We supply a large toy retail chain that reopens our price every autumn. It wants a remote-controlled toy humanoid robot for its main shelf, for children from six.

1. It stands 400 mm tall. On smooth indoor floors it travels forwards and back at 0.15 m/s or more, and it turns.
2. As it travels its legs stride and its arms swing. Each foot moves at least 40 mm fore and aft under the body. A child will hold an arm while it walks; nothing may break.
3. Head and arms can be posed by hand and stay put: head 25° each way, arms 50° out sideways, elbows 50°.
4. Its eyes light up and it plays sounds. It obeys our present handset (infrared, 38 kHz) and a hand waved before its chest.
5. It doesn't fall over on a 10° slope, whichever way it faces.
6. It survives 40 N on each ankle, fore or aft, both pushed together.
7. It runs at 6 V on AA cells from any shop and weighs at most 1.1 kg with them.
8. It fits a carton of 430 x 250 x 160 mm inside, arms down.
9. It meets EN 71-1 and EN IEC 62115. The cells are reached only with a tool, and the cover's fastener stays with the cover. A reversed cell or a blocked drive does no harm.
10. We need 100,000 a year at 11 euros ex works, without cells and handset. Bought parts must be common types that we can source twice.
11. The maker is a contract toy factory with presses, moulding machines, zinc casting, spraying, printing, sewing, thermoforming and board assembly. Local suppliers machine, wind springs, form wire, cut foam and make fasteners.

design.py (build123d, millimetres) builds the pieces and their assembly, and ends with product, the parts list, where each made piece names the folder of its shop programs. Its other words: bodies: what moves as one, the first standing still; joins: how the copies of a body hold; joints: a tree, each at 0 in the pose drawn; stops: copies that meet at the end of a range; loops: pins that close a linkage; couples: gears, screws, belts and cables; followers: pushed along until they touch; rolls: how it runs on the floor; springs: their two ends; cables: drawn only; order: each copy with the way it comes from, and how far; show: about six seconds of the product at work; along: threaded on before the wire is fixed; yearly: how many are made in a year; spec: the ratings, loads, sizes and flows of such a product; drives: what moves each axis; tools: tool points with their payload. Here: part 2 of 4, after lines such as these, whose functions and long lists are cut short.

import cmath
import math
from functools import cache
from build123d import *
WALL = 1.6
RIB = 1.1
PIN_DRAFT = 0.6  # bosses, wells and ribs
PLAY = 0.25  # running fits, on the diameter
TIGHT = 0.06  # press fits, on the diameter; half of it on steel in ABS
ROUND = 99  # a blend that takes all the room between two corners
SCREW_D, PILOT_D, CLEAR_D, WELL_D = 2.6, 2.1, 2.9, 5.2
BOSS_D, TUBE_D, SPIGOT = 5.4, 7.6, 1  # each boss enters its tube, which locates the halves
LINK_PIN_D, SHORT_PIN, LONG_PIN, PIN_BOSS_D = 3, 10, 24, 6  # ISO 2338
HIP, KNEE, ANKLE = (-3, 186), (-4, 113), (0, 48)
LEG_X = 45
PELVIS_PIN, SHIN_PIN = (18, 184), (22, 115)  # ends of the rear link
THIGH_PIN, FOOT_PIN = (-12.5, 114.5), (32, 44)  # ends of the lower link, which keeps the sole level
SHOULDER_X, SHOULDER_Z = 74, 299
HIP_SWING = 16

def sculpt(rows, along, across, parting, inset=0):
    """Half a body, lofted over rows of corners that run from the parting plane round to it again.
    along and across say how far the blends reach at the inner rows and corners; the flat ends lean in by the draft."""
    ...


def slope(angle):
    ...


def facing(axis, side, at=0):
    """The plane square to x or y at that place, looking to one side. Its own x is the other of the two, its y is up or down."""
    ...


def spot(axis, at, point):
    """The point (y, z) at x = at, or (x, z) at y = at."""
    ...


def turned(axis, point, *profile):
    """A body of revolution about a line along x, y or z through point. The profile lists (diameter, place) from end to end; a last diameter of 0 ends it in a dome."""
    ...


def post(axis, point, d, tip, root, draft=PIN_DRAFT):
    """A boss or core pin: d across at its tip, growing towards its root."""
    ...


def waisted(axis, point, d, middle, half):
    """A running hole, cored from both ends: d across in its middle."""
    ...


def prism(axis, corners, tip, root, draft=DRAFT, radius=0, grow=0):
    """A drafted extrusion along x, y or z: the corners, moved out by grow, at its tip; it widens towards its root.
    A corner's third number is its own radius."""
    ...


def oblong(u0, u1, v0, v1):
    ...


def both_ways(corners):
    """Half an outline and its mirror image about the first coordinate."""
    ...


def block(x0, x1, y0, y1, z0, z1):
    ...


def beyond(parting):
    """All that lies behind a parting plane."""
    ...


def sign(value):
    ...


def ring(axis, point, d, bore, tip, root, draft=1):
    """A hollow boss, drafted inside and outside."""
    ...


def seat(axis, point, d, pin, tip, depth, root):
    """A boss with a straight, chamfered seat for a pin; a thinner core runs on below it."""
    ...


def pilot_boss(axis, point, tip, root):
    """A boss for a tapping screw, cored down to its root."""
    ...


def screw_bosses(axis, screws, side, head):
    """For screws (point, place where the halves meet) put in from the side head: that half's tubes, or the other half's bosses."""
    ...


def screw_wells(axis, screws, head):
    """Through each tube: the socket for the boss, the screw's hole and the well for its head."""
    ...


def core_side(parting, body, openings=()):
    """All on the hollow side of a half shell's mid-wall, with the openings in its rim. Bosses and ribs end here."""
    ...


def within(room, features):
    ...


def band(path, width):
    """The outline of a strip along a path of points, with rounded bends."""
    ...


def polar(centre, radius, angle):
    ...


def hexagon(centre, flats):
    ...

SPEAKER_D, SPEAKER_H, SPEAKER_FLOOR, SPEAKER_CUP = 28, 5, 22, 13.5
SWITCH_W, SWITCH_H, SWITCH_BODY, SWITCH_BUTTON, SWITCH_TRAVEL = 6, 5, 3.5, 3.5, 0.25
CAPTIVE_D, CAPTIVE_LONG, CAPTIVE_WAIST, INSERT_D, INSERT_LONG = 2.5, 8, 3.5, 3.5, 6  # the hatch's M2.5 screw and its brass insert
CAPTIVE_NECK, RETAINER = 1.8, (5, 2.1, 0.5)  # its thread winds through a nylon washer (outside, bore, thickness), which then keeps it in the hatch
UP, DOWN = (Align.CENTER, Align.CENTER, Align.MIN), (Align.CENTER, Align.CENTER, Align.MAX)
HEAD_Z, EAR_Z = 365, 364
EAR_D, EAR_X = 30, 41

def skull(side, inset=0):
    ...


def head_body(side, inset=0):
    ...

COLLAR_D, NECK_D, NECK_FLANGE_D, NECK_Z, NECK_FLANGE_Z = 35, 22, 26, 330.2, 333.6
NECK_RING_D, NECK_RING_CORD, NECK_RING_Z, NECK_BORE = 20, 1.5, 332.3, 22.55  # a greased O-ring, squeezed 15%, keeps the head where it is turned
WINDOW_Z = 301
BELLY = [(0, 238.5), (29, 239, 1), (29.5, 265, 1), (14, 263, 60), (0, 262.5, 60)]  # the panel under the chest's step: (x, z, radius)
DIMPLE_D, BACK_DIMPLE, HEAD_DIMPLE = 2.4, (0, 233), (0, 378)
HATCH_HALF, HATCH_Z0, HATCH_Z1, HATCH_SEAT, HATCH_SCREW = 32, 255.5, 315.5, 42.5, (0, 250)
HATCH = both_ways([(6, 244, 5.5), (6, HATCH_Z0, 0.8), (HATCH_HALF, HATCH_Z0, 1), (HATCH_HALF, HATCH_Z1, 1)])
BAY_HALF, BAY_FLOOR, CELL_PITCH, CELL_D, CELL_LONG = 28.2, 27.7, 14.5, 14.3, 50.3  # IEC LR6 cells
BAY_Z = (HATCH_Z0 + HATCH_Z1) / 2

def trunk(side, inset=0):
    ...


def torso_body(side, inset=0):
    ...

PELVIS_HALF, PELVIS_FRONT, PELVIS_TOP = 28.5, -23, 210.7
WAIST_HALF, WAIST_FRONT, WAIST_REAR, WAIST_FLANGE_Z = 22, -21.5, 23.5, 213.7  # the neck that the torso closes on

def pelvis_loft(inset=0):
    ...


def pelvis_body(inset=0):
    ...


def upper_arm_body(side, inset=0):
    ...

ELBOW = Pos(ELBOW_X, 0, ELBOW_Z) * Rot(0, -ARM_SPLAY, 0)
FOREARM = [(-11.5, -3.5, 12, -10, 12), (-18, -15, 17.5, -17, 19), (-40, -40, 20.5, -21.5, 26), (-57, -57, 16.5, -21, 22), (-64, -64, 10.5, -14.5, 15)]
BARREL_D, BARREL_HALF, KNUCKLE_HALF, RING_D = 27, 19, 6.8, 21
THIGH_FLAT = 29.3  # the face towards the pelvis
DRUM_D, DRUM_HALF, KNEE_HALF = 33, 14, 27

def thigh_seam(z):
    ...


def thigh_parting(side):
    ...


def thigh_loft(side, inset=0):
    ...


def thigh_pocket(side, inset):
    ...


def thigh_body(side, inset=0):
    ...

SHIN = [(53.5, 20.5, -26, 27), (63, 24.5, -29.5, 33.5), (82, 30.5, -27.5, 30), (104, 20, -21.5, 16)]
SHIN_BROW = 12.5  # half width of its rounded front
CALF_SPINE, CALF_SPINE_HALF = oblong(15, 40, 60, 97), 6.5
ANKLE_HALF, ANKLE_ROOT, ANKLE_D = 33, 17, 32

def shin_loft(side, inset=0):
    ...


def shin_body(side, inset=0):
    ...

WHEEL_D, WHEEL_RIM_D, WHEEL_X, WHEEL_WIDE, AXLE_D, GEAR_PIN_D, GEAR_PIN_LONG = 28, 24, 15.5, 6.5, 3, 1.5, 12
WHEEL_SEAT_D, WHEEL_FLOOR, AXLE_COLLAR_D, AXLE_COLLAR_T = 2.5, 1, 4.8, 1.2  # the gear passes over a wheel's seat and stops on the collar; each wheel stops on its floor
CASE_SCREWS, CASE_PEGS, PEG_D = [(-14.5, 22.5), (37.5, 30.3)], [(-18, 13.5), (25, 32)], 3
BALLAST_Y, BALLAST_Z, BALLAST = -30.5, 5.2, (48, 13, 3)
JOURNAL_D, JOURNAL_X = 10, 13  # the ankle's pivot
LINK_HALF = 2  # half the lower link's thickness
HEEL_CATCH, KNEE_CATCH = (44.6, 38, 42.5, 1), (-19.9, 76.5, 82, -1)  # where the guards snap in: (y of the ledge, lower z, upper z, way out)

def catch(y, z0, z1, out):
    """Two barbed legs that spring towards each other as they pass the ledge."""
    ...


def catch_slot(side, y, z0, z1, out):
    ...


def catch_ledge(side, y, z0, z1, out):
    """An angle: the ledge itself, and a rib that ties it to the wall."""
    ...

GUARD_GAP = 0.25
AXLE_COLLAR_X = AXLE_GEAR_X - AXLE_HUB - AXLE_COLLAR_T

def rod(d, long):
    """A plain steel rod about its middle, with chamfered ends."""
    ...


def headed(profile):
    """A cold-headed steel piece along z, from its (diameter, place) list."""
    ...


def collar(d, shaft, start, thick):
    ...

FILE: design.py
AXLE_END = WHEEL_X + WHEEL_WIDE - WHEEL_FLOOR
WHEEL_SEAT = [(AXLE_D, WHEEL_X - 0.5), (WHEEL_SEAT_D, WHEEL_X), (WHEEL_SEAT_D, AXLE_END - 0.3), (WHEEL_SEAT_D - 0.6, AXLE_END)]
AXLE_PROFILE = [*((d, -at) for d, at in reversed(WHEEL_SEAT)), *collar(AXLE_COLLAR_D, AXLE_D, AXLE_COLLAR_X, AXLE_COLLAR_T), *WHEEL_SEAT]


def make_drive_axle():
    """Knurled under the wheels and the gear."""
    return headed(AXLE_PROFILE)


def make_ballast():
    with BuildPart() as plate:
        with BuildSketch():
            RectangleRounded(*BALLAST[:2], 1.5)
        extrude(amount=BALLAST[2])
    return plate.part


# ---------------------------------------------------------------- shin
KNEE_SCREW = [(KNEE, LEG_X + 17)]
SHIN_SCREWS = [((-21.5, 67), LEG_X), ((24.5, 66), LEG_X), *KNEE_SCREW]
REAR_LINK_HALF = 9
SHIELD = [(5, 65.5, 7), (14.5, 80, 25), (18.5, 103, 1)]  # the knee guard, from its point up: (half width, z, radius)


def shin_openings(side):
    def notch(y0, y1, z0, z1, half):
        return prism("x", oblong(y0, y1, z0, z1), LEG_X + side * half, LEG_X - side, 1)
    return [post("x", KNEE, DRUM_D + 0.5, LEG_X + side * (DRUM_HALF + 0.25), LEG_X - side, 1), notch(5, 31, 115.5, 122, REAR_LINK_HALF + 0.5),
            notch(-8, 23, 37, 49.5, 6), catch_slot(side, *KNEE_CATCH)]


def ankle_eye(side):
    return turned("x", ANKLE, (JOURNAL_D + PLAY, LEG_X), (JOURNAL_D + PLAY + 0.1, LEG_X + side * (ANKLE_ROOT - 1.1)), (JOURNAL_D + 2.5, LEG_X + side * (ANKLE_ROOT + 0.2)))


@cache
def shin_core(side):
    return core_side(facing("x", side, LEG_X), shin_body(side, WALL / 2), shin_openings(side))


@cache
def shin_shell(side):
    x, far = lambda u: LEG_X + side * u, LEG_X + side * 40
    with BuildPart() as shell:
        add(shin_body(side))
        add(shin_loft(side, -0.8) & prism("x", CALF_SPINE, x(CALF_SPINE_HALF), x(-1)))
        add([shin_body(side, WALL), *shin_openings(side)], mode=Mode.SUBTRACT)
        add(within(shin_core(side), [
            *screw_bosses("x", SHIN_SCREWS, side, -1),
            post("x", ANKLE, JOURNAL_D + 2.6, x(JOURNAL_X), x(ANKLE_ROOT - 1.2)),
            seat("x", SHIN_PIN, PIN_BOSS_D, LINK_PIN_D + 0.05, x(REAR_LINK_HALF + 0.5), 2.7, far),
            catch_ledge(side, *KNEE_CATCH)]))
        add(ankle_eye(side), mode=Mode.SUBTRACT)
        if side < 0:
            add(screw_wells("x", SHIN_SCREWS, side), mode=Mode.SUBTRACT)
    return shell.part


def knee_loft(inset, blends=(4, 2)):
    rows = [both_ways([(x, -11.5, z), (SHIN_BROW, front + 1.2, z), (0, front, z)]) for z, x, front, _ in SHIN]
    return sculpt(rows, blends, [ROUND, 0, ROUND], facing("y", -1, -11.5), inset)


def shield():
    return prism("y", both_ways(SHIELD), -36, -12, 0.8, grow=-0.1)


def make_knee_guard():
    with BuildPart() as guard:
        add(knee_loft(-GUARD_GAP - 2.2, (4, ROUND)))
        add(knee_loft(-GUARD_GAP), mode=Mode.SUBTRACT)
        add(shield(), mode=Mode.INTERSECT)
        add(within(knee_loft(-GUARD_GAP - 0.7), catch(*KNEE_CATCH)))
    return guard.part


LOWER_LINK = [THIGH_PIN, (-12, 104), (12.5, 42), FOOT_PIN]


def link(path, width, eye_d, pin_d, middle, half):
    """A strip with an eye at each end, drafted both ways from its middle plane."""
    with BuildPart() as part:
        for s in (1, -1):
            add([prism("x", band(path, width), middle + s * half, middle, PIN_DRAFT), *(post("x", eye, eye_d, middle + s * half, middle) for eye in (path[0], path[-1]))])
        add([waisted("x", eye, pin_d, middle, half) for eye in (path[0], path[-1])], mode=Mode.SUBTRACT)
    return part.part


def make_lower_link():
    return link(LOWER_LINK, 5.4, 6.4, LINK_PIN_D + 0.2, 0, LINK_HALF)


# ---------------------------------------------------------------- thigh
HIP_KEY, HIP_KEY_END, HIP_JOURNAL_D = 10, 37, 12
HIP_SPIGOT_D, HIP_SPIGOT_END = 9, 51.5  # the lever runs on, round the steel shaft, into the outer shell
THIGH_SCREWS = [((-6.5, 135), LEG_X), ((19, 149), LEG_X)]
HIP_WIRES, WIRE_HOLE_D = polar(HIP, 12.6, 215), 8  # passes the motor's plug, 7.3 across its corners
HIP_PAD = [(-11, 190), (-18, 176), (-17, 163), (-7, 158), (13, 158.5), (19, 166), (18, 186), (9, 192)]
REAR_LINK = [PELVIS_PIN, (19.5, 172), (9.5, 158), (9.5, 141), (21, 129), SHIN_PIN]
REAR_LINK_X = 40.5  # its middle at the pelvis
REAR_LINK_BACK = [(21.5, 131), (14.2, 141.5, 8), (14.2, 158, 8), (20.3, 170.5)]  # where it is cranked round the thigh's screw, it deepens to an I-section
REAR_LINK_POCKETS = [([(16.2, 134.9), (12.4, 139.6)], 1.4), ([(11, 142), (11, 157)], 2.2), ([(12.2, 159.5), (15.7, 165.4)], 1.4)]  # (run, width), with a rib at each bend


def thigh_openings(side):
    def notch(y0, y1, z0, z1, x):
        return prism("x", oblong(y0, y1, z0, z1), x, thigh_seam(z0) - side * 4, 1)
    return [notch(12.3, 32, 174.5, 195, REAR_LINK_X + side * (REAR_LINK_HALF + (5.5 if side < 0 else 1.5))), notch(11, 30, 121, 140, LEG_X - 1 + side * (REAR_LINK_HALF + 1.6)),
            notch(-17, 5, 94, 105.5, LEG_X + side * 3.2)]


def hip_key(grow=0):
    return prism("x", hexagon(HIP, HIP_KEY), HIP_KEY_END + 1, THIGH_FLAT - 1, PIN_DRAFT, grow=grow)


def hip_spigot(grow=0):
    """(diameter, place) of its root and its tip."""
    return [(HIP_SPIGOT_D + grow - 2 * (at - HIP_KEY_END) * slope(PIN_DRAFT), at) for at in (HIP_KEY_END + 0.4, HIP_SPIGOT_END)]


def thigh_holes(side):
    """The knee's bearing, and at the hip the key's socket and the way for the wires, or the spigot's socket and the screw's well."""
    face, tube = LEG_X + side * DRUM_HALF, TUBE_D + 2 * (KNEE_SCREW[0][1] - LEG_X - side * DRUM_HALF) * slope(PIN_DRAFT)
    knee = turned("x", KNEE, (tube + PLAY, face - side * 4), (tube + PLAY, face - side * 0.4), (tube + 1.5, face + side * 0.3))
    if side > 0:
        floor = HIP_SPIGOT_END + WALL
        return [knee, turned("x", HIP, (HIP_SPIGOT_D + 0.7, HIP_KEY_END), *hip_spigot(0.16), (CLEAR_D, HIP_SPIGOT_END), (CLEAR_D, floor), (WELL_D + 0.3, floor), (WELL_D + 0.9, floor + 28))]
    return [knee, hip_key(0.03), hip_wire_hole(), *screw_wells("x", THIGH_SCREWS, side)]


def hip_wire_hole(grow=0):
    return post("x", HIP_WIRES, WIRE_HOLE_D + grow, THIGH_FLAT + 2.5, THIGH_FLAT - 4)


@cache
def thigh_core(side):
    return core_side(thigh_parting(side), thigh_body(side, WALL / 2), thigh_openings(side))


@cache
def thigh_shell(side):
    x, far = lambda u: LEG_X + side * u, LEG_X + side * 40
    with BuildPart() as shell:
        add(thigh_body(side))
        add(thigh_pocket(side, -0.5) & prism("x", oblong(-45, -27.5, 145, 149.9), far, x(-10), 0.6, grow=-0.2))
        if side > 0:
            add(thigh_loft(side, -1.3) & prism("x", HIP_PAD, 76, 57, 4, 5, -0.8))
        add([thigh_body(side, WALL), *thigh_openings(side)], mode=Mode.SUBTRACT)
        add(within(thigh_core(side), [
            *screw_bosses("x", THIGH_SCREWS, side, -1),
            post("x", HIP, HIP_SPIGOT_D + 3 if side > 0 else HIP_KEY + 4.6, HIP_KEY_END, far),
            *([prism("x", oblong(HIP[0] - 0.55, HIP[0] + 0.55, 174, 205), HIP_KEY_END + 1, far, PIN_DRAFT)] if side > 0 else []),
            post("x", KNEE, 24, x(DRUM_HALF - 2.8), x(DRUM_HALF - 1.2), 20),
            seat("x", THIGH_PIN, PIN_BOSS_D - 0.6, LINK_PIN_D + 0.05, x(LINK_HALF + 0.2), 3, x(DRUM_HALF - 1.2))]))
        add(thigh_holes(side), mode=Mode.SUBTRACT)
    return shell.part


@cache
def rear_link():
    lean = math.degrees(math.atan2(LEG_X - REAR_LINK_X, PELVIS_PIN[1] - SHIN_PIN[1]))
    middle, half = (LEG_X + REAR_LINK_X) / 2, REAR_LINK_HALF + 3
    with BuildPart() as part:
        add(link(REAR_LINK, 3.6, 6.6, LINK_PIN_D + 0.2, middle, half))
        for s in (1, -1):
            add(prism("x", REAR_LINK[1:-1] + REAR_LINK_BACK, middle + s * half, middle, PIN_DRAFT))
            add([prism("x", band(*pocket), middle + s * WALL / 2, middle + s * half, PIN_DRAFT, 0.5) for pocket in REAR_LINK_POCKETS], mode=Mode.SUBTRACT)
        add(Pos(LEG_X, 0, SHIN_PIN[1]) * Rot(0, -lean, 0) * block(-REAR_LINK_HALF, REAR_LINK_HALF, -50, 50, -20, 100), mode=Mode.INTERSECT)
    return part.part


# ---------------------------------------------------------------- pelvis and waist
PELVIS_SCREWS = [((-15.5, 192), 9), ((11, 193.5), 9)]
COVER_SCREW = [((0, 202), -13)]
FRONT_COVER = [(175, 7, -25), (180, 18, -30.5), (193, 21.5, -34), (210.4, 20.5, -32)]  # (z, half width, front)
REAR_COVER = [(9.5, 195.5), (16.5, 208.3)]
KNUCKLE_X = REAR_LINK_X - REAR_LINK_HALF - 0.4  # the face of the knuckle that carries the link shaft
LINK_SHAFT_SEAT, LINK_SHAFT_LONG, LINK_COLLAR_D, LINK_COLLAR_T = 26.5, 99, 5, 1
FLANGE_T, FLANGE_REACH, FLANGE_TAPER = 1.6, 3.5, 4  # the waist's flange is a wedge at front and rear
WAIST_SCREWS, WAIST_LUG = [(-10, 224), (10, 224)], (14.8, 228.5)  # each half has a slotted lug, of this (width, top), that is screwed to the chest
PLATE_Z, PLATE_T, PLATE_FRONT, PLATE_HALF = 206.5, 2, -21.2, 20.5  # the rocker's plate
PLATE_TAB, PLATE_NOTCH = (12.5, 17.5, 24), (4, 10.6, -12.5)  # its tabs (front, rear, end) and the notches for the motors' leads (inside, outside, rear)
LEVER_X, LEVER_T, LEVER_ROOT, LEVER_FORK, LEVER_FORK_Z = 15.4, 3.8, 10, 15, 216  # the lever widens from its root to its fork
ROCKER_Z, ROCKER_ARM, ROCKER_HALF, ROCKER_WIDE, BALL_D, BALL_NECK, PIVOT_D = 217.5, 18.5, 1.9, 14, 7, 4.2, 6.4  # bears 50 N on each foot
ROCKER_TAIL, SPRING_ANCHOR, SPRING_Z = 4.5, 18.5, 222.1
SPRING_D, SPRING_WIRE, HOOK_D = 5, 0.7, 2.6  # the centring spring offsets the weight that spreads the legs
HOOK_LIP, HOOK_LIP_HALF, HOOK_LIP_Z = 0.9, 0.8, SPRING_Z + 0.8  # the spring's loops pass over a lip on each post, and are drawn in under it
LEVER_PIN, CRANK_PIN = (-15, 226), (15, 293.5)  # ends of the pushrod
ROD_X, ROD_HALF, CRANK_PIN_D, CRANK_SEAT_D = 35.5, 1.5, 4, 3
HIP_SHAFT_D, HIP_SHAFT_LONG = 6, 88


def rear_window(grow=0):
    """The rear cover's outline; it narrows inward, so that the cover's screw draws it onto a seat."""
    return prism("y", both_ways(REAR_COVER), 22, 34, 10, grow=grow - 1.2)


def pelvis_openings():
    x, z = WAIST_SCREWS[1]
    return [prism("x", oblong(WAIST_FRONT + 2.1, WAIST_REAR - 2.1, 211.5, WAIST_LUG[1] + 3), WAIST_HALF - WALL - 0.1, -1, 1),
            prism("x", oblong(WAIST_FRONT - 2, WAIST_FRONT + 4, z - CLEAR_D / 2, z + CLEAR_D / 2), x + CLEAR_D / 2, -1, PIN_DRAFT),
            rear_window(), turned("y", COVER_SCREW[0][0], (BOSS_D + 0.9, -25), (BOSS_D + 0.9, -19))]


def waist_flange(reach=FLANGE_REACH, grow=0):
    low, high, thinner = WAIST_FLANGE_Z, WAIST_FLANGE_Z + FLANGE_T, reach * slope(FLANGE_TAPER)
    front, rear = ([(y, low), (y + s * reach, low + thinner), (y + s * reach, high - thinner), (y, high)] for y, s in ((WAIST_FRONT, -1), (WAIST_REAR, 1)))
    return prism("x", front + rear[::-1], WAIST_HALF + 2.5, 0, PIN_DRAFT, grow=grow)


def pelvis_screws(side):
    return [(point, side * meet) for point, meet in PELVIS_SCREWS]


def pelvis_holes(side):
    """The link shaft's one knurl bites in the left half, under its collar; the right half slides over it."""
    seat_d, floor = LINK_PIN_D + (-0.02 if side > 0 else 0.15), KNUCKLE_X - LINK_COLLAR_T * (side > 0)
    pin = [(LINK_PIN_D + 1.2, 15), (LINK_PIN_D + 0.9, LINK_SHAFT_SEAT - 0.8), (seat_d, LINK_SHAFT_SEAT), (seat_d, floor - 0.3), (seat_d + 0.6, floor), (LINK_COLLAR_D + 0.15, floor), (LINK_COLLAR_D + 0.2, floor + 2)]
    journal = [(HIP_JOURNAL_D + 1.2, LEVER_X + LEVER_T), (HIP_JOURNAL_D + PLAY, LEVER_X + LEVER_T + 0.6), (HIP_JOURNAL_D + PLAY - 0.25, 30)]
    return [turned("x", PELVIS_PIN, *pin), turned("x", HIP, *journal), pelvis_wire_hole(), *(screw_wells("x", pelvis_screws(side), 1) if side < 0 else [])]


def pelvis_wire_hole(grow=0):
    return post("x", HIP_WIRES, WIRE_HOLE_D + grow, 20, 32)


def plate_seats():
    """A ledge along the front wall, and a pocket that closes on the plate's tab as the halves are screwed together."""
    front, rear, end = PLATE_TAB
    pocket = prism("x", oblong(front - RIB - 0.1, rear + RIB + 0.1, PLATE_Z - RIB - 0.1, PELVIS_TOP), PLATE_HALF, 30, PIN_DRAFT)
    pocket -= prism("x", oblong(front, rear, PLATE_Z, PLATE_Z + PLATE_T), 30, PLATE_HALF - 1, PIN_DRAFT, grow=(end - 31) * slope(PIN_DRAFT))
    return [pocket, prism("x", oblong(PELVIS_FRONT, PLATE_FRONT + 1.9, PLATE_Z - RIB - 0.1, PLATE_Z - 0.2), 0, 30, PIN_DRAFT)]


@cache
def pelvis_core():
    return core_side(facing("x", 1), pelvis_body(WALL / 2), pelvis_openings())


@cache
def pelvis_shell(side):
    """Drawn on the left; the right half, which takes the screws' heads, is then mirrored."""
    with BuildPart() as shell:
        add(pelvis_body())
        add(waist_flange())
        add(prism("x", oblong(WAIST_FRONT, WAIST_FRONT + 3, WAIST_FLANGE_Z + 1, WAIST_LUG[1]), WAIST_LUG[0], 0, PIN_DRAFT))
        add(post("x", PELVIS_PIN, 7, KNUCKLE_X, 12, 1))
        add([pelvis_body(WALL), *pelvis_openings()], mode=Mode.SUBTRACT)
        add(within(pelvis_core(), [
            *screw_bosses("x", pelvis_screws(side), 1, -side),
            post("x", HIP, HIP_JOURNAL_D + 2.6, LEVER_X + LEVER_T + 0.15, 32),
            *plate_seats()]))
        add(pelvis_holes(side), mode=Mode.SUBTRACT)
    return shell.part


def front_cover_body(inset=0):
    rows = [both_ways([(half, PELVIS_FRONT - 0.1, z), (half * 0.88, (front + PELVIS_FRONT) / 2 - 1.2, z), (half * 0.4, front - 0.5, z)]) for z, half, front in FRONT_COVER]
    return sculpt(rows, [ROUND] * 2, [ROUND] * 4, facing("y", -1, PELVIS_FRONT - 0.1), inset)


def cover_slots(grow=0):
    """One at each end of the crease."""
    return [prism("y", oblong(s * 17.3, s * 18.3, 193.5, 195.9), PELVIS_FRONT, -32, 1, grow=grow) for s in (1, -1)]


def make_front_cover():
    crease = both_ways([(0, 196.1), (9, 195.4), (16.5, 193.6), (16.5, 195.8), (9, 197.6), (0, 198.3)])
    with BuildPart() as cover:
        add(front_cover_body())
        add(prism("y", crease, -25, -40, 0) - front_cover_body(0.4), mode=Mode.SUBTRACT)
        add([front_cover_body(WALL), *cover_slots()], mode=Mode.SUBTRACT)
        add(within(core_side(facing("y", -1, PELVIS_FRONT - 0.1), front_cover_body(WALL * 0.6)), screw_bosses("y", COVER_SCREW, -1, 1)))
    return cover.part


def rear_cover_body(inset=0):
    return pelvis_loft(inset) + pelvis_loft(inset).mirror(Plane.YZ)


def make_rear_cover():
    with BuildPart() as cover:
        add(rear_cover_body())
        add(rear_cover_body(WALL), mode=Mode.SUBTRACT)
        add(rear_window(-0.03), mode=Mode.INTERSECT)
        add(within(rear_cover_body(WALL / 2), screw_bosses("y", COVER_SCREW, 1, 1)))
        add(screw_wells("y", COVER_SCREW, 1), mode=Mode.SUBTRACT)
    return cover.part


def lever_reach():
    """How far from the hip's axis the lever's flank meets the plate at the end of its swing."""
    flare = math.atan((LEVER_FORK - LEVER_ROOT) / 2 / (LEVER_FORK_Z - HIP[1]))
    lean = math.radians(HIP_SWING) + flare
    return (PLATE_Z + PLATE_T - HIP[1]) * math.tan(lean) + LEVER_ROOT / 2 * math.cos(flare) / math.cos(lean)


def hook_post(y, root, out):
    """Its lip points away from the spring."""
    lip = oblong(-HOOK_LIP_HALF, HOOK_LIP_HALF, y, y + out * (HOOK_D / 2 + HOOK_LIP))
    return post("z", (0, y), HOOK_D, HOOK_LIP_Z + WALL, root) + prism("z", lip, HOOK_LIP_Z + WALL, HOOK_LIP_Z, PIN_DRAFT, 0.6)


def lip_window(y, floor, out, reach):
    """Open from below, so that the lip needs no slide."""
    return prism("z", oblong(-HOOK_LIP_HALF - 0.25, HOOK_LIP_HALF + 0.25, y + out * (HOOK_D / 2 - 0.35), y + out * reach), HOOK_LIP_Z, floor, radius=0.5)


def tail_window():
    """About the rocker's pivot."""
    return lip_window(ROCKER_TAIL, ROCKER_Z - ROCKER_HALF, -1, HOOK_D / 2 + HOOK_LIP + 0.2).translate((0, -HIP[0], -ROCKER_Z))


def plate_cores():
    """The pivot is cored from below, and the spring's post slotted up to its lip."""
    return [post("z", (0, HIP[0]), PIVOT_D, PLATE_Z + 6.5, PLATE_Z), lip_window(SPRING_ANCHOR, PLATE_Z, 1, WAIST_REAR - SPRING_ANCHOR)]

def make_rocker_plate():
    """Its fingers stop the levers; its ribs lead the rocker's thrust into the waist's walls."""
    top, (inside, outside, notch), (front, rear, end) = PLATE_Z + PLATE_T, PLATE_NOTCH, PLATE_TAB
    seat_z, head, shoulder = ROCKER_Z - ROCKER_HALF - 0.05, ROCKER_Z + ROCKER_HALF + 0.2, SPRING_Z - SPRING_D / 2 - 0.1
    slot, finger, stops = LEVER_X - 0.8, LEVER_X + LEVER_T, [HIP[0] + s * lever_reach() for s in (-1, 1)]
    with BuildPart() as plate:
        with BuildSketch(Plane.XY.offset(PLATE_Z)):
            Polygon(*both_ways([(inside, PLATE_FRONT), (inside, notch), (outside, notch), (outside, PLATE_FRONT + 0.15), (finger - 2, PLATE_FRONT + 0.35), (finger, PLATE_FRONT + 1),
                                (finger, stops[0]), (slot, stops[0]), (slot, stops[1]), (PLATE_HALF, stops[1]),
                                (PLATE_HALF, front), (end - 0.7, front), (end, front + 0.7), (end, rear - 0.7), (end - 0.7, rear), (PLATE_HALF, rear), (PLATE_HALF, rear + 2), (5, WAIST_REAR - 1.5)]), align=None)
        extrude(amount=PLATE_T)
        add([prism("z", oblong(s * 1.9, s * 3.3, WAIST_FRONT + 1.9, WAIST_REAR - 1.9), top + 5.5, top, 1) for s in (1, -1)])
        add([post("z", (0, HIP[0]), PIVOT_D + 4, seat_z, top), turned("z", (0, HIP[0]), (PIVOT_D + 0.1, seat_z), (PIVOT_D, head - 0.3), (PIVOT_D - 0.6, head))])
        add([post("z", (0, SPRING_ANCHOR), 4.8, shoulder, top), hook_post(SPRING_ANCHOR, shoulder, 1)])
        add([pilot("z", (0, HIP[0]), head, PLATE_Z + 6.4), *plate_cores()], mode=Mode.SUBTRACT)
    return plate.part


def make_rocker():
    """A flat beam about its own pivot; its ends, along x, are bands of a ball."""
    tail, neck, wide = ROCKER_TAIL - HIP[0], BALL_NECK / 2, ROCKER_WIDE / 2
    beam = both_ways([(3, -wide), (ROCKER_ARM - 3.2, -neck), (ROCKER_ARM, -neck), (ROCKER_ARM, neck), (ROCKER_ARM - 3.2, neck), (3, wide), (1.8, tail + 2)])
    with BuildPart() as rocker:
        with Locations(*((s * ROCKER_ARM, 0, 0) for s in (1, -1))):
            Sphere(BALL_D / 2)
        Box(4 * ROCKER_ARM, ROCKER_WIDE, 2 * ROCKER_HALF, mode=Mode.INTERSECT)
        add([prism("z", beam, s * ROCKER_HALF, 0, 1) for s in (1, -1)])
        add(hook_post(tail, ROCKER_Z, -1).translate((0, 0, -ROCKER_Z)))
        add(tail_window(), mode=Mode.SUBTRACT)
        add(turned("z", (0, 0), (PIVOT_D + 1, -ROCKER_HALF), (PIVOT_D + PLAY, 0.4 - ROCKER_HALF), (PIVOT_D + PLAY - 0.08, ROCKER_HALF)), mode=Mode.SUBTRACT)
    return rocker.part


def rod_pin(point, shoulder, root):
    """A pin for the pushrod's eye, still without the pilot for the screw that keeps it on."""
    way = sign(shoulder - root)
    tip = shoulder + way * (2 * ROD_HALF + 0.3)
    return turned("x", point, (7 + 2 * abs(shoulder - root) * slope(PIN_DRAFT), root), (7, shoulder), (BOSS_D, shoulder), (BOSS_D, tip - way * 0.3), (BOSS_D - 0.6, tip))


def pilot(axis, point, mouth, end):
    return turned(axis, point, (SCREW_D, mouth), (PILOT_D, mouth + sign(end - mouth) * 0.4), (PILOT_D - 2 * abs(end - mouth) * slope(PIN_DRAFT), end))


def shaft_bore():
    """Drafted: it bears on the hip shaft's end, and the lever's journal in the pelvis."""
    d, end = HIP_SHAFT_D + 0.04, HIP_SHAFT_LONG / 2 + 0.2
    return post("x", HIP, d, end, LEVER_X) + turned("x", HIP, (d + 1.2, LEVER_X), (d, LEVER_X + 0.6))


@cache
def leg_lever():
    y, root, half, fork = HIP[0], LEVER_ROOT / 2, LEVER_FORK / 2, BALL_D / 2
    outline = [(y - root, HIP[1]), (y + root, HIP[1]), (y + half, LEVER_FORK_Z), (y + half, 222.5, 1), (y + fork, 222.5, 1), (y + fork, 214.2, 2), (y - fork, 214.2, 2), (y - fork, 224),
               (LEVER_PIN[0] + 1.5, LEVER_PIN[1] + 2.8), (LEVER_PIN[0] - 2, LEVER_PIN[1] - 2.5), (y - half, 219.5), (y - half, LEVER_FORK_Z)]
    corners = HIP_JOURNAL_D - 0.4
    with BuildPart() as lever:
        add(prism("x", outline, LEVER_X + LEVER_T, LEVER_X, PIN_DRAFT, grow=-0.06))
        add(turned("x", HIP, (HIP_JOURNAL_D + 2.1, LEVER_X), (HIP_JOURNAL_D + 2, LEVER_X + LEVER_T), (HIP_JOURNAL_D, LEVER_X + LEVER_T), (HIP_JOURNAL_D - 0.3, THIGH_FLAT)))
        add(hip_key() & turned("x", HIP, (corners, THIGH_FLAT), (corners - 0.2, HIP_KEY_END - 1.5), (HIP_KEY - 0.5, HIP_KEY_END - 0.05)))
        (d0, _), (d1, end) = hip_spigot()
        add(turned("x", HIP, (d0, HIP_KEY_END - 0.05), (d1, end - 0.5), (d1 - 1, end)))
        add(rod_pin(LEVER_PIN, ROD_X - ROD_HALF - 0.15, LEVER_X))
        add([shaft_bore(), pilot("x", HIP, HIP_SPIGOT_END, HIP_SHAFT_LONG / 2),
             pilot("x", LEVER_PIN, ROD_X + ROD_HALF + 0.15, 28.5), post("x", LEVER_PIN, 3.6, 27, LEVER_X)], mode=Mode.SUBTRACT)
    return lever.part


def make_hip_shaft():
    return rod(HIP_SHAFT_D, HIP_SHAFT_LONG)


LINK_SHAFT_TIP = [(LINK_PIN_D, LINK_SHAFT_LONG / 2 - 0.5), (LINK_PIN_D - 0.8, LINK_SHAFT_LONG / 2)]
LINK_SHAFT_PROFILE = [*((d, -at) for d, at in reversed(LINK_SHAFT_TIP)), *collar(LINK_COLLAR_D, LINK_PIN_D, KNUCKLE_X - LINK_COLLAR_T, LINK_COLLAR_T), *LINK_SHAFT_TIP]


def make_link_shaft():
    """Knurled under its collar, and hardened: the rear links hang on its free ends."""
    return headed(LINK_SHAFT_PROFILE)


def make_pushrod():
    with BuildPart() as pushrod:
        add(link([LEVER_PIN, CRANK_PIN], 4.5, 8.6, CRANK_PIN_D + 0.2, 0, ROD_HALF))
        add(waisted("x", LEVER_PIN, BOSS_D + PLAY, 0, ROD_HALF), mode=Mode.SUBTRACT)
    return pushrod.part


CRANK_PIN_NECK, CRANK_PIN_SEAT = 2 * ROD_HALF + 0.3, 4
CRANK_PIN_PROFILE = [(CRANK_SEAT_D - 0.6, -CRANK_PIN_SEAT), (CRANK_SEAT_D, 0.4 - CRANK_PIN_SEAT), (CRANK_SEAT_D, 0), (CRANK_PIN_D - 0.3, 0), (CRANK_PIN_D, 0.3),
                     *collar(CRANK_PIN_D + 3, CRANK_PIN_D, CRANK_PIN_NECK, 1.2)[:-1]]


def make_crank_pin():
    """About its shoulder, which stops on the crank; knurled below it."""
    return headed(CRANK_PIN_PROFILE)


def coil(d, wire, long):
    with BuildPart() as spring:
        Cylinder(d / 2, long, align=UP)
        Cylinder(d / 2 - wire, long, align=UP, mode=Mode.SUBTRACT)
    return spring.part


# ---------------------------------------------------------------- torso
TORSO_SCREWS = [((0, 325.6), 0), *(((s * x, z), 0) for x, z in ((49, 320), (46, 264.5)) for s in (1, -1))]
HUB_D, HUB_END, HUB_FLANGE_X = 21, 52.1, 47.2  # the shoulder's journal
HUB_RIBS = [(42, 43.3), (45.7, HUB_FLANGE_X - 0.2)]
NECK_TURN, NECK_KEY = 30, 2  # a key on the head, of this half width, turns in a gap of the neck's flange
WINDOW_PITCH, WINDOW_D, MIDDLE_WINDOW_D, WINDOW_SEAT, WINDOW_FACE = 9.7, 6.8, 7.8, -41.6, -45
BUTTON_Z, BUTTON_FLATS, BUTTON_FACE, BUTTON_SEAT = 283, 14.3, -51, -46.3
BUTTON_PLAY = 0.3  # before it meets the switch
BOARD_T = 1.2
WINDOW_FLANGE, WINDOW_FLANGE_T, WINDOW_WALL = 1, 1, 1.15  # the flange on the diameter
WINDOWS = [(-WINDOW_PITCH, WINDOW_D), (0, MIDDLE_WINDOW_D), (WINDOW_PITCH, WINDOW_D)]  # (x, diameter)
BAFFLE_D = 11.1  # the sensor mask's wall round the receiver
WAIST_JAWS = {-1: (10,), 1: (6, 19)}  # x of the ribs that wedge onto the waist's flange
SENSOR_BOARD, SENSOR_Y, SENSOR_Z, SENSOR_HOLES = (44, 30), -37.6, 291.5, [(-17.5, -3), (17.5, -3)]
MAIN_BOARD, MAIN_Y, MAIN_Z, MAIN_HOLES = (60, 42), -37, 253, [(-26, -17), (26, 17), (26, -17), (-26, 17)]
SOCKETS = {"cells": (2, (23, 3)), "left motor": (2, (-11, -16)), "right motor": (2, (11, -16)), "head": (12, (9, 16)), "sensors": (6, (-13, 16))}  # on the main board: (ways, place)
CELL_Y = BAY_FLOOR + CELL_D / 2 + 0.05
CELL_ZS = [BAY_Z + (k - 1.5) * CELL_PITCH for k in range(4)]
HATCH_TABS, HATCH_TAB_HALF, HATCH_SLOT = (-17, 17), 4, oblong(-30, -20.5, 310.3, 311.5)
STRIP_T, CONTACT_TOP, CONTACT_BAR, PAD_W, TANG_W, TANG_END = 0.3, 40.5, 2.5, 7, 3.6, 22.5  # cell contacts
CONTACT_X, POLE_GUARD = BAY_HALF - 0.75, 0.65  # the strips' backs; how far the shoulders stand proud of a plus pad, less than an LR6's pip of 1
CELL_SPRING_D, CELL_SPRING_WIRE, CELL_SPRING_LONG = 5.2, 0.45, 2 * (CONTACT_X - STRIP_T) - CELL_LONG  # takes cells of 49.2 to 50.5
BRIDGES = [(1, CELL_ZS[0] + CELL_PITCH / 2), (-1, BAY_Z), (1, CELL_ZS[2] + CELL_PITCH / 2)]  # (side, z of the tang)
TERMINALS = [(-1, BRIDGES[0][1]), (-1, BRIDGES[2][1])]  # minus, plus


def torso_openings(side):
    waist = prism("y", oblong(-WAIST_HALF - 0.15, WAIST_HALF + 0.15, 208, 214.5), (WAIST_FRONT - 0.1 if side < 0 else WAIST_REAR + 0.1), -side, 0.6)
    hubs = [turned("x", (0, SHOULDER_Z), (HUB_D + PLAY, s * 42), (HUB_D + PLAY, s * 54)) for s in (1, -1)]
    wires = turned("z", (0, 0), (12, NECK_FLANGE_Z - 1), (12, NECK_FLANGE_Z + 3))
    return [waist, *hubs, wires, *([prism("y", oblong(x - HATCH_TAB_HALF - 0.3, x + HATCH_TAB_HALF + 0.3, 313.2, 318), HATCH_SEAT, 20, PIN_DRAFT) for x in HATCH_TABS] if side > 0 else [])]


def flange_gap():
    flank = [polar(polar((0, 0), r, 90 - NECK_TURN), NECK_KEY + 0.03, -NECK_TURN) for r in (9, 17)]
    return prism("z", both_ways(flank), NECK_FLANGE_Z - 0.1, NECK_FLANGE_Z + 3, 0) - post("z", (0, 0), NECK_D + 0.2, NECK_Z, NECK_FLANGE_Z + 4, 0)


def insert_hole():
    low = HATCH_SEAT - INSERT_LONG
    return turned("y", HATCH_SCREW, (INSERT_D, HATCH_SEAT), (INSERT_D, low), (CAPTIVE_D + 0.5, low), (CAPTIVE_D + 0.4, low - 1.3))


def window_pad(tip, root, grow=0):
    half, high = WINDOW_PITCH + WINDOW_D / 2 + 1.2, BAFFLE_D / 2 + 0.05
    outline = both_ways([(3, WINDOW_Z - high, 4), (half, WINDOW_Z + 1.6 - high, 3.5), (half, WINDOW_Z + high - 1.6, 3.5), (3, WINDOW_Z + high, 4)])
    return prism("y", outline, tip, root, 1, grow=grow)


def window_seat():
    return window_pad(WINDOW_SEAT, WINDOW_SEAT + 2, 0.2) + prism("y", oblong(-4.5, 4.5, WINDOW_Z, WINDOW_Z + 7), WINDOW_SEAT, WINDOW_SEAT + 2, 1)


def waist_jaws(side):
    """Ribs with a tapered notch, drawn a little into the flange: they crush onto it as the torso's screws are tightened."""
    tip, notch = (WAIST_FRONT - 0.3 if side < 0 else WAIST_REAR + 0.2), waist_flange(FLANGE_REACH + 0.5, -0.03)
    jaws = [prism("y", oblong(x - 0.65, x + 0.65, 211, WAIST_SCREWS[0][1] - 2.5), tip, side * 45, PIN_DRAFT) - notch for x in WAIST_JAWS[side]]
    return jaws + [jaw.mirror(Plane.YZ) for jaw in jaws]


def contact_guides():
    """At each cell's ends a rib backs the pad. Beside a plus pad two shoulders keep a reversed cell off all metal; beside a minus pad two T ribs hold the strips upright."""
    wall, face, top, near, far = BAY_HALF + 0.8, CONTACT_X - STRIP_T, CONTACT_TOP - CONTACT_BAR - 0.2, PAD_W / 2 + 0.4, PAD_W / 2 + 1.35
    shoulder = oblong(face - POLE_GUARD, wall, near, far)
    tee = [(wall, near), (face - 0.15, near), (face - 0.15, near - 0.9), (face - 1.1, near - 0.9), (face - 1.1, far + 1.25), (face - 0.15, far + 1.25), (face - 0.15, far), (wall, far)]
    guides = []
    for k, z in enumerate(CELL_ZS):
        for s, outline in (((-1) ** k, shoulder), (-(-1) ** k, tee)):
            guides += [prism("y", [(s * x, z + t * v) for x, v in outline], top, BAY_FLOOR - 0.5, PIN_DRAFT) for t in (1, -1)]
            guides.append(prism("y", oblong(s * (CONTACT_X + 0.14), s * wall, z - 0.8, z + 0.8), CONTACT_TOP, BAY_FLOOR - 0.5, PIN_DRAFT))
    return guides


def torso_holes(side):
    if side > 0:
        slots = [block(s * (CONTACT_X - STRIP_T - 0.03), s * BAY_HALF, BAY_FLOOR - 3, BAY_FLOOR, z - TANG_W / 2 - 0.05, z + TANG_W / 2 + 0.05) for s, z in BRIDGES + TERMINALS]
        nail_dish = turned("y", (0, HATCH_SCREW[1] - 3.5), (6, HATCH_SEAT + 3.6), (12.5, HATCH_SEAT + 5.7), (13, 55))
        return [*screw_wells("y", TORSO_SCREWS, side), insert_hole(), *slots, flange_gap(), nail_dish, post("y", BACK_DIMPLE, DIMPLE_D, 40, 50, 5) - trunk(1, 0.4)]
    belly = prism("y", both_ways(BELLY), -41, -52, 3) - trunk(-1, 0.35)
    return [belly, window_seat(), *(turned("y", (x, WINDOW_Z), (d + 0.1, WINDOW_SEAT), (d + 0.1, -50)) for x, d in WINDOWS), prism("y", hexagon((0, BUTTON_Z), BUTTON_FLATS + 0.4), BUTTON_SEAT + 1, -55, 1, 1)]


@cache
def torso_core(side):
    return core_side(facing("y", side), torso_body(side, WALL / 2), torso_openings(side))


def torso_shell(side, features, outside):
    """What both halves share: wall, openings, screw bosses and the ribs that carry the shoulders."""
    journal = turned("x", (0, SHOULDER_Z), (HUB_D + PLAY, -54), (HUB_D + PLAY, 54))
    ribs = [prism("y", oblong(s * x0, s * x1, SHOULDER_Z - 14, SHOULDER_Z + 14), 0, side * 45, PIN_DRAFT) - journal for s in (1, -1) for x0, x1 in HUB_RIBS]
    with BuildPart() as shell:
        for solid in (torso_body(side), *outside):
            add(solid)
        add([torso_body(side, WALL), *torso_openings(side)], mode=Mode.SUBTRACT)
        add(within(torso_core(side), [*screw_bosses("y", TORSO_SCREWS, side, 1), *ribs, *waist_jaws(side), *features]))
        add(torso_holes(side), mode=Mode.SUBTRACT)
    return shell.part


def make_torso_front():
    features = [*(pilot_boss("y", (x, SENSOR_Z + z), SENSOR_Y, -60) for x, z in SENSOR_HOLES),
                *(pilot_boss("y", (x, MAIN_Z + z), MAIN_Y, -60) for x, z in MAIN_HOLES),
                *(pilot_boss("y", point, WAIST_FRONT - 0.06, -60) for point in WAIST_SCREWS),
                window_pad(WINDOW_SEAT, -50),
                prism("y", hexagon((0, BUTTON_Z), BUTTON_FLATS + 2.8), BUTTON_SEAT, -55, 1, 2)]
    return torso_shell(-1, features, [])


def make_torso_rear():
    features = [post("y", HATCH_SCREW, 2 * INSERT_D, HATCH_SEAT - 8.7, HATCH_SEAT - 1)]
    cradles = [prism("y", oblong(-18, 18, z + CELL_PITCH / 2 - 0.5, z + CELL_PITCH / 2 + 0.5), BAY_FLOOR + 3, BAY_FLOOR - 0.5, 3) for z in CELL_ZS[:3]]
    return torso_shell(1, features, [*cradles, Compound(contact_guides())])


def hatch_hollow(share=1):
    return prism("y", oblong(-HATCH_HALF, HATCH_HALF, HATCH_Z0, HATCH_Z1), 60, HATCH_SEAT - 1, 1, 1.5, -0.3 - 1.4 * share) & trunk(1, WALL * share)


def make_hatch():
    washer_seat = [(RETAINER[0] - TIGHT, HATCH_SEAT - 1), (RETAINER[0] - TIGHT, HATCH_SEAT + RETAINER[2]), (CLEAR_D, HATCH_SEAT + RETAINER[2])]
    with BuildPart() as hatch:
        add(trunk(1))
        add(prism("y", HATCH, 56, HATCH_SEAT, 1, grow=-0.25), mode=Mode.INTERSECT)
        add(hatch_hollow(), mode=Mode.SUBTRACT)
        add(within(trunk(1, WALL / 2), [prism("y", oblong(x - RIB / 2, x + RIB / 2, CELL_ZS[0] - 4, CELL_ZS[3] + 4), CELL_Y + CELL_D / 2 + 0.45, 56, PIN_DRAFT) for x in (-12, 12)]))  # ribs that keep the cells in
        for x in HATCH_TABS:
            add(prism("x", [(HATCH_SEAT - 1.5, 314.1), (HATCH_SEAT + 1, 314.1), (HATCH_SEAT + 1, 315.2), (HATCH_SEAT, 315.2), (HATCH_SEAT, 316.6), (HATCH_SEAT - 0.7, 317.2), (HATCH_SEAT - 1.5, 317.2)], x - HATCH_TAB_HALF, x + HATCH_TAB_HALF, 0))
        add([prism("y", HATCH_SLOT, 44, 56, 0), turned("y", HATCH_SCREW, *washer_seat, (CLEAR_D, HATCH_SEAT + 2), (WELL_D, HATCH_SEAT + 2), (WELL_D + 0.3, 56))], mode=Mode.SUBTRACT)
    return hatch.part


def window(d):
    """A cup of infrared-passing plastic, clamped on its flange by the sensor mask; about its seat, looking along +z."""
    high, inside = WINDOW_SEAT - WINDOW_FACE, d - 2 * WINDOW_WALL
    with BuildPart() as cup:
        add(turned("z", (0, 0), (d + WINDOW_FLANGE, -WINDOW_FLANGE_T), (d + WINDOW_FLANGE - 0.05, 0), (d, 0), (d - 0.05, high - 0.9), (d - 0.6, high - 0.5), (0, high)))
        add(turned("z", (0, 0), (inside + 0.5, -WINDOW_FLANGE_T), (inside, 0.3 - WINDOW_FLANGE_T), (inside - 0.1, high - 1.5)), mode=Mode.SUBTRACT)
    return cup.part


def make_sensor_mask():
    """Black, from the board to the windows: each emitter shines through a tube that reaches into its cup, and a wall round the receiver's cup meets the chest."""
    flange, tip, tube = WINDOW_SEAT + WINDOW_FLANGE_T, WINDOW_FACE + 1.7, WINDOW_D - 2 * WINDOW_WALL - 0.2
    with BuildPart() as mask:
        add(window_pad(flange, SENSOR_Y))
        add(post("y", (0, WINDOW_Z), BAFFLE_D, WINDOW_SEAT, flange))
        add([turned("y", (s * WINDOW_PITCH, WINDOW_Z), (tube + 0.1, flange), (tube, tip)) for s in (1, -1)])
        add([turned("y", (s * WINDOW_PITCH, WINDOW_Z), (5.6, SENSOR_Y), (4.8, SENSOR_Y - 1.3), (2.5, flange + 0.6), (2.4, tip)) for s in (1, -1)], mode=Mode.SUBTRACT)
        seat_d = MIDDLE_WINDOW_D + WINDOW_FLANGE + 0.35  # clears the stub of the cup's gate
        add(turned("y", (0, WINDOW_Z), (seat_d, SENSOR_Y), (MIDDLE_WINDOW_D - 0.4, flange), (seat_d, flange), (seat_d + 0.05, WINDOW_SEAT)), mode=Mode.SUBTRACT)
    return mask.part


def make_power_button():
    """About the flange's seat, looking along +z."""
    high = BUTTON_SEAT - BUTTON_FACE
    with BuildPart() as button:
        add(prism("z", hexagon((0, 0), BUTTON_FLATS - 0.1), high, 0, 1, 1))
        chamfer(button.faces().sort_by(Axis.Z)[-1].edges(), 0.5)
        add(prism("z", hexagon((0, 0), BUTTON_FLATS + 2.6), 0, -1, 0, 2))
        add(prism("z", hexagon((0, 0), BUTTON_FLATS - 3), high - WALL, -1, 1, 1), mode=Mode.SUBTRACT)
        add(post("z", (0, 0), 3, BUTTON_SEAT - (SENSOR_Y - SWITCH_H - BUTTON_PLAY), high - 1))
    return button.part


TANG_BARB, SLIT_W, SLIT_LONG = 0.3, 1.4, 15  # the tang is slit, so that its barbs spring in
PAD_END, BARB_Y = BAY_FLOOR + 0.05 - CONTACT_TOP, BAY_FLOOR - WALL - 0.2 - CONTACT_TOP
BRIDGE_PADS, TERMINAL_PADS = (-CELL_PITCH / 2, CELL_PITCH / 2), (CELL_PITCH / 2,)


def contact(pads):
    """Flat strip: a bar along x, a tang down to -y through the bay's floor, and for each cell a pad that stands on that floor."""
    with BuildPart() as strip:
        with BuildSketch():
            Polygon(*both_ways([(TANG_W / 2 - 0.4, TANG_END - CONTACT_TOP), (TANG_W / 2 + TANG_BARB, BARB_Y - 0.3), (TANG_W / 2 + TANG_BARB, BARB_Y), (TANG_W / 2, BARB_Y), (TANG_W / 2, 0)]), align=None)
            for x in pads:
                with Locations((x / 2, -CONTACT_BAR / 2)):
                    Rectangle(abs(x), CONTACT_BAR)
                with Locations((x, PAD_END / 2)):
                    Rectangle(PAD_W, -PAD_END)
            with Locations((0, TANG_END - CONTACT_TOP)):
                SlotOverall(2 * SLIT_LONG, SLIT_W, 90, mode=Mode.SUBTRACT)
        extrude(amount=STRIP_T)
    return strip.part


def board(size, holes, hole_d=2.9):
    with BuildPart() as part:
        with BuildSketch():
            RectangleRounded(*size, 2)
            with Locations(*holes):
                Circle(hole_d / 2, mode=Mode.SUBTRACT)
        extrude(amount=BOARD_T)
    return part.part


# ---------------------------------------------------------------- head
HEAD_SCREW, HEAD_PEGS = [((0, 394.7), 0)], [(-27, 346.5), (27, 346.5)]
VISOR = [(0, 336, 0), (21.5, 337, 8), (24.2, 366, 150), (23, 388, 10), (0, 392.5, 60)]  # half its outline: (x, z, radius)
CHIN_HALF = 20.5  # two lines run on from the visor's sides under the chin
VISOR_BACK, VISOR_LUG = -18, (27.6, 363)
MASK_Y, MASK_HALF, MASK_HIGH, EYES_Z = -28.5, 19.5, 13.5, 364
FACE_Y, FACE_BOARD, FACE_HOLES = MASK_Y + 1.4 + 2.3, (34, 22.5), [(0, 0), (0, 7.5)]
FACE_SOCKETS = {"face": (SOCKETS["head"][0], (0, -8)), "speaker": (2, (-13, 7.5))}  # on the back of the face board: (ways, place)
SENSOR_LEADS = (12, -11.5)  # a row of holes for the wires
EYE_DOTS = [(s * (5.5 + 3 * i), 3.2 * j) for s in (1, -1) for i in range(4) for j in (-1, 0, 1)]
SOUND_SLOTS = [(365.5, 7), (358, 11), (350.5, 7)]  # (z, half length)
SPEAKER_Y, SPEAKER_Z = 29, 358
HEAD_BAND = [(0, 374), (14, 373), (28, 369), (33, 355), (40, 346), (40, 382), (20, 383), (12, 381.5), (0, 381.5)]
HOOK_X, HOOK_Z, HOOK_Y, HOOK_T, HOOK_BARB = (14, 18), 336.3, -11.5, 1.6, 1  # two hooks close the head below, and are freed through windows under the chin


def visor_outline(tip, root, grow):
    return prism("y", both_ways(VISOR[1:]), tip, root, 1, grow=grow)


def head_openings():
    return [turned("z", (0, 0), (NECK_BORE, 326), (NECK_BORE, NECK_FLANGE_Z + 2))]


def hook_windows():
    return [prism("z", oblong(s * (HOOK_X[0] - 0.3), s * (HOOK_X[1] + 0.3), HOOK_Y + 0.2, HOOK_Y - 3), HOOK_Z + 1, 305, 1) for s in (1, -1)]


def head_hook(s):
    x0, x1 = (s * x for x in HOOK_X)
    barb = [(HOOK_Y, HOOK_Z + 0.5), (HOOK_Y, HOOK_Z - HOOK_BARB), (HOOK_Y - 0.6, HOOK_Z - HOOK_BARB), (HOOK_Y - 2.5, HOOK_Z + 0.5)]
    return [prism("y", oblong(x0, x1, 329, HOOK_Z + HOOK_T), 0, 30, PIN_DRAFT), prism("y", oblong(x0, x1, HOOK_Z, HOOK_Z + HOOK_T), HOOK_Y - 2.5, 0.5, PIN_DRAFT, grow=-0.1),
            prism("x", barb, x0 + s * 0.15, x1 - s * 0.15, 0)]


def head_holes(side):
    if side < 0:
        chin_lines = [prism("y", oblong(s * CHIN_HALF, s * (CHIN_HALF + 0.4), 325, 343), -8, -40, PIN_DRAFT) - skull(-1, 0.3) for s in (1, -1)]
        return [visor_outline(-40, VISOR_BACK + 1.5, -0.1), *hook_windows(), *chin_lines]
    return [*screw_wells("y", HEAD_SCREW, side), post("y", HEAD_DIMPLE, DIMPLE_D, 30, 40, 5) - skull(1, -0.5), *(prism("y", oblong(-half, half, z - 0.9, z + 0.9), 31, 42, 2, 0.85) for z, half in SOUND_SLOTS)]


@cache
def head_core(side):
    return core_side(facing("y", side), head_body(side, WALL / 2), head_openings())


def head_shell(side, outside, features):
    floor = prism("y", oblong(-NECK_FLANGE_D / 2, NECK_FLANGE_D / 2, 331, NECK_FLANGE_Z - 0.2), 0, side * 30, PIN_DRAFT)
    rims = [turned("x", (0, EAR_Z), (EAR_D + 10, s * 25), (EAR_D + 6.5, s * 33), (EAR_D + 4.5, s * 34.8), (EAR_D - 4, s * 35.8)) - beyond(facing("y", side)) for s in (1, -1)]
    with BuildPart() as shell:
        add(head_body(side))
        add([*rims, *outside])
        add(head_body(side, WALL), mode=Mode.SUBTRACT)
        add(within(head_core(side), [floor, *screw_bosses("y", HEAD_SCREW, side, 1), *features]))
        add([*head_openings(), *head_holes(side)], mode=Mode.SUBTRACT)
    return shell.part


def make_head_front():
    ledges = [prism("y", oblong(s * (HOOK_X[0] - 0.6), s * (HOOK_X[1] + 0.6), 329, HOOK_Z - 0.35), 0, -30, PIN_DRAFT) for s in (1, -1)]
    return head_shell(-1, [], [*ledges, *(pilot_boss("y", (s * VISOR_LUG[0], VISOR_LUG[1]), VISOR_BACK, -45) for s in (1, -1)), *(seat("y", peg, 5.2, PEG_D + 0.1, 0, 3.2, -45) for peg in HEAD_PEGS)])


def make_head_rear():
    speaker_seat = ring("y", (0, SPEAKER_Z), SPEAKER_D + 2.4, SPEAKER_D - 3, SPEAKER_Y, 40) + ring("y", (0, SPEAKER_Z), SPEAKER_D + 2.3, SPEAKER_D + 0.2, SPEAKER_Y - 2, SPEAKER_Y)
    pegs = [turned("y", peg, (PEG_D - 0.6, -3), (PEG_D, -2.7), (PEG_D, 0), (3.7, 0), (4.8, 40)) for peg in HEAD_PEGS]
    key = prism("y", oblong(-NECK_KEY, NECK_KEY, 329, NECK_FLANGE_Z + 1.9), NECK_BORE / 2 + 0.1, 30, PIN_DRAFT)
    return head_shell(1, [skull(1, -1) & prism("y", both_ways(HEAD_BAND), 45, 1, 1, grow=-0.6)], [speaker_seat, *pegs, key, *head_hook(1), *head_hook(-1)])


def lugs(front, thick):
    x, z = VISOR_LUG
    return [prism("y", [(s * 18, z - 3), (s * (x + 2.9), z - 3, 2.5), (s * (x + 2.9), z + 3, 2.5), (s * 18, z + 3)], front, front + thick, 0) - turned("y", (s * x, z), (CLEAR_D, front - 1), (CLEAR_D, front + 3)) for s in (1, -1)]


def visor_hollow(inset=WALL):
    return visor_outline(-40, VISOR_BACK + 3, -0.3 - inset * 0.8) & skull(-1, inset)


def make_visor():
    with BuildPart() as visor:
        add(skull(-1))
        add(visor_outline(-40, VISOR_BACK + 1.3, -0.25), mode=Mode.INTERSECT)
        add(lugs(VISOR_BACK, 1.3))
        add(visor_hollow(), mode=Mode.SUBTRACT)
    return visor.part


def mask_hollow(inset=1.4):
    return prism("y", oblong(-MASK_HALF, MASK_HALF, EYES_Z - MASK_HIGH, EYES_Z + MASK_HIGH), MASK_Y + inset, VISOR_BACK + 4, 1, 3, -inset)


def make_light_mask():
    with BuildPart() as mask:
        add(prism("y", oblong(-MASK_HALF, MASK_HALF, EYES_Z - MASK_HIGH, EYES_Z + MASK_HIGH), MASK_Y, VISOR_BACK + 2.6, 1, 3))
        add(lugs(VISOR_BACK + 1.3, 1.3))
        add(mask_hollow(), mode=Mode.SUBTRACT)
        for x, z in FACE_HOLES:
            add(post("y", (x, EYES_Z + z), BOSS_D, FACE_Y - 7, FACE_Y))
            add(pilot("y", (x, EYES_Z + z), FACE_Y, FACE_Y - 6), mode=Mode.SUBTRACT)
        add([turned("y", (x, EYES_Z + z), (1.8, MASK_Y - 1), (1.8, MASK_Y + 2)) for x, z in EYE_DOTS], mode=Mode.SUBTRACT)
    return mask.part


# ---------------------------------------------------------------- arm
SHOULDER = (SHOULDER_X, SHOULDER_Z)
HUB_DRUM_D, HUB_HALF, SLOT_HALF = 39, 7.3, 7.55
ARM_SCREWS = [(SHOULDER, -9.5), ((79, 274.5), 0)]
LIFT, BEND = 60, (-10, 60)
LIFT_STOP, BEND_STOP = (11.1, 17.5, 2.2, 24), (8.1, 11.6, 1.5, 32)  # lugs on both shells that turn between ribs of the drum: (inner radius, outer radius, thickness, half angle)
STOP_TIP, STOP_RIB = 1.1, 1.6
WASHER_SQUEEZE = 0.15  # how far the wave washers are pressed below their working height
DISC_D, DISC_SEAT = 16, -22.7
STEM_HALF, SHELF_Z, SHELF_T = 5, 16, 2  # the elbow knuckle's stem
CRANK_X, CRANK_T, CRANK_SEAT_X = 38.8, 2.4, ROD_X + CRANK_PIN_NECK / 2
HUB_BOSS_END, CRANK_FLOOR = 39.5, 48.9  # the clutch's spring lies in a cup of the crank, inside the hub and clear of the pushrod
CLUTCH_SPRING_D, CLUTCH_WIRE = 7.6, 0.8
FOREARM_SCREWS = [((0, 0), 8.5), ((-9, -54.5), 0)]
WRIST_Z, WRIST_HALF, WRIST_T = FOREARM[-1][0], 7, 2  # the hand's tenon


def arc_outline(axis, at, centre, radius, thick, start, end):
    """A curved strip with round ends."""
    rim = lambda r, angle: spot(axis, at, polar(centre, r, angle))
    cap = lambda angle, s: spot(axis, at, polar(polar(centre, radius, angle), thick / 2, angle + s * 90))
    out, inner, middle = radius + thick / 2, radius - thick / 2, (start + end) / 2
    arcs = [(rim(out, start), rim(out, middle), rim(out, end)), (rim(out, end), cap(end, 1), rim(inner, end)),
            (rim(inner, end), rim(inner, middle), rim(inner, start)), (rim(inner, start), cap(start, -1), rim(out, start))]
    return Wire([Edge.make_three_point_arc(*arc) for arc in arcs])


def spoke(centre, angle, r0, r1, thick):
    """The outline of a rib with one flank on a radius; a positive thickness lies towards greater angles."""
    flank = [polar(centre, r, angle) for r in (r0, r1)]
    return [*flank, *(polar(point, thick, angle + 90) for point in reversed(flank))]


def stop_lug(axis, centre, stop, side, clear, tie):
    """An arc between two cheeks. From clear outward, behind the drum, the cheeks run on to the radii in tie and join the shell's rings."""
    r0, r1, thick, half = stop
    radius, tip, root = (r0 + r1) / 2, side * STOP_TIP, side * 30
    span, grown = half - math.degrees((thick / 2 + 0.4) / radius), (clear - STOP_TIP) * slope(PIN_DRAFT)
    arc = Solid.make_loft([arc_outline(axis, at, centre, radius, thick + 2 * abs(at - tip) * slope(PIN_DRAFT), -90 - span, span - 90) for at in (tip, root)], ruled=True)
    return [arc, *(prism(axis, spoke(centre, s * half - 90, *radii, -s * STOP_RIB), start, root, PIN_DRAFT, grow=grow)
                   for s in (1, -1) for radii, start, grow in (((r0, r1), tip, 0), (tie, side * clear, grown)))]


def stop_ribs(axis, centre, stop, start, end, face):
    """The drum's ribs, on both sides of its web, that the lugs meet at start and at end."""
    r0, r1, _, half = stop
    return [prism(axis, spoke(centre, angle - 90, r0 - 1.2, r1 + 1, thick), s * face, 0, PIN_DRAFT, grow=(STOP_TIP - face) * slope(PIN_DRAFT) - 0.02)
            for s in (1, -1) for angle, thick in ((start - half, -STOP_RIB), (end + half, STOP_RIB))]


def thrust_ring(axis, centre, washer, face, root, sprung):
    """A shell's ring that bears on a friction wheel's face, by itself or through a wave washer."""
    outside, inside, _, high = washer
    return ring(axis, centre, outside - 0.3, inside + 0.1, face + sign(face) * (high - WASHER_SQUEEZE) * sprung, root)


def upper_arm_openings(side):
    x, z = SHOULDER
    slot = prism("y", [(x - 24, z - 11.5), (x - 10, z - 11.5), (x + 10, z - 2), (x + 25, z - 2), (x + 25, z + 25), (x - 24, z + 25)], side * SLOT_HALF, -side, 1)
    return [slot, post("y", SHOULDER, HUB_DRUM_D + 0.5, side * SLOT_HALF, -side, 1), ELBOW * turned("x", (0, 0), (BARREL_D + 1, -22), (BARREL_D + 1, 22))]

def upper_arm_holes(side):
    return screw_wells("y", ARM_SCREWS, side) if side > 0 else [turned("y", SHOULDER, (DISC_D + 0.1, DISC_SEAT), (DISC_D + 0.1, DISC_SEAT - 0.9), (DISC_D + 0.8, DISC_SEAT - 1.4))]


@cache
def upper_arm_core(side):
    return core_side(facing("y", side), upper_arm_body(side, WALL / 2), upper_arm_openings(side))
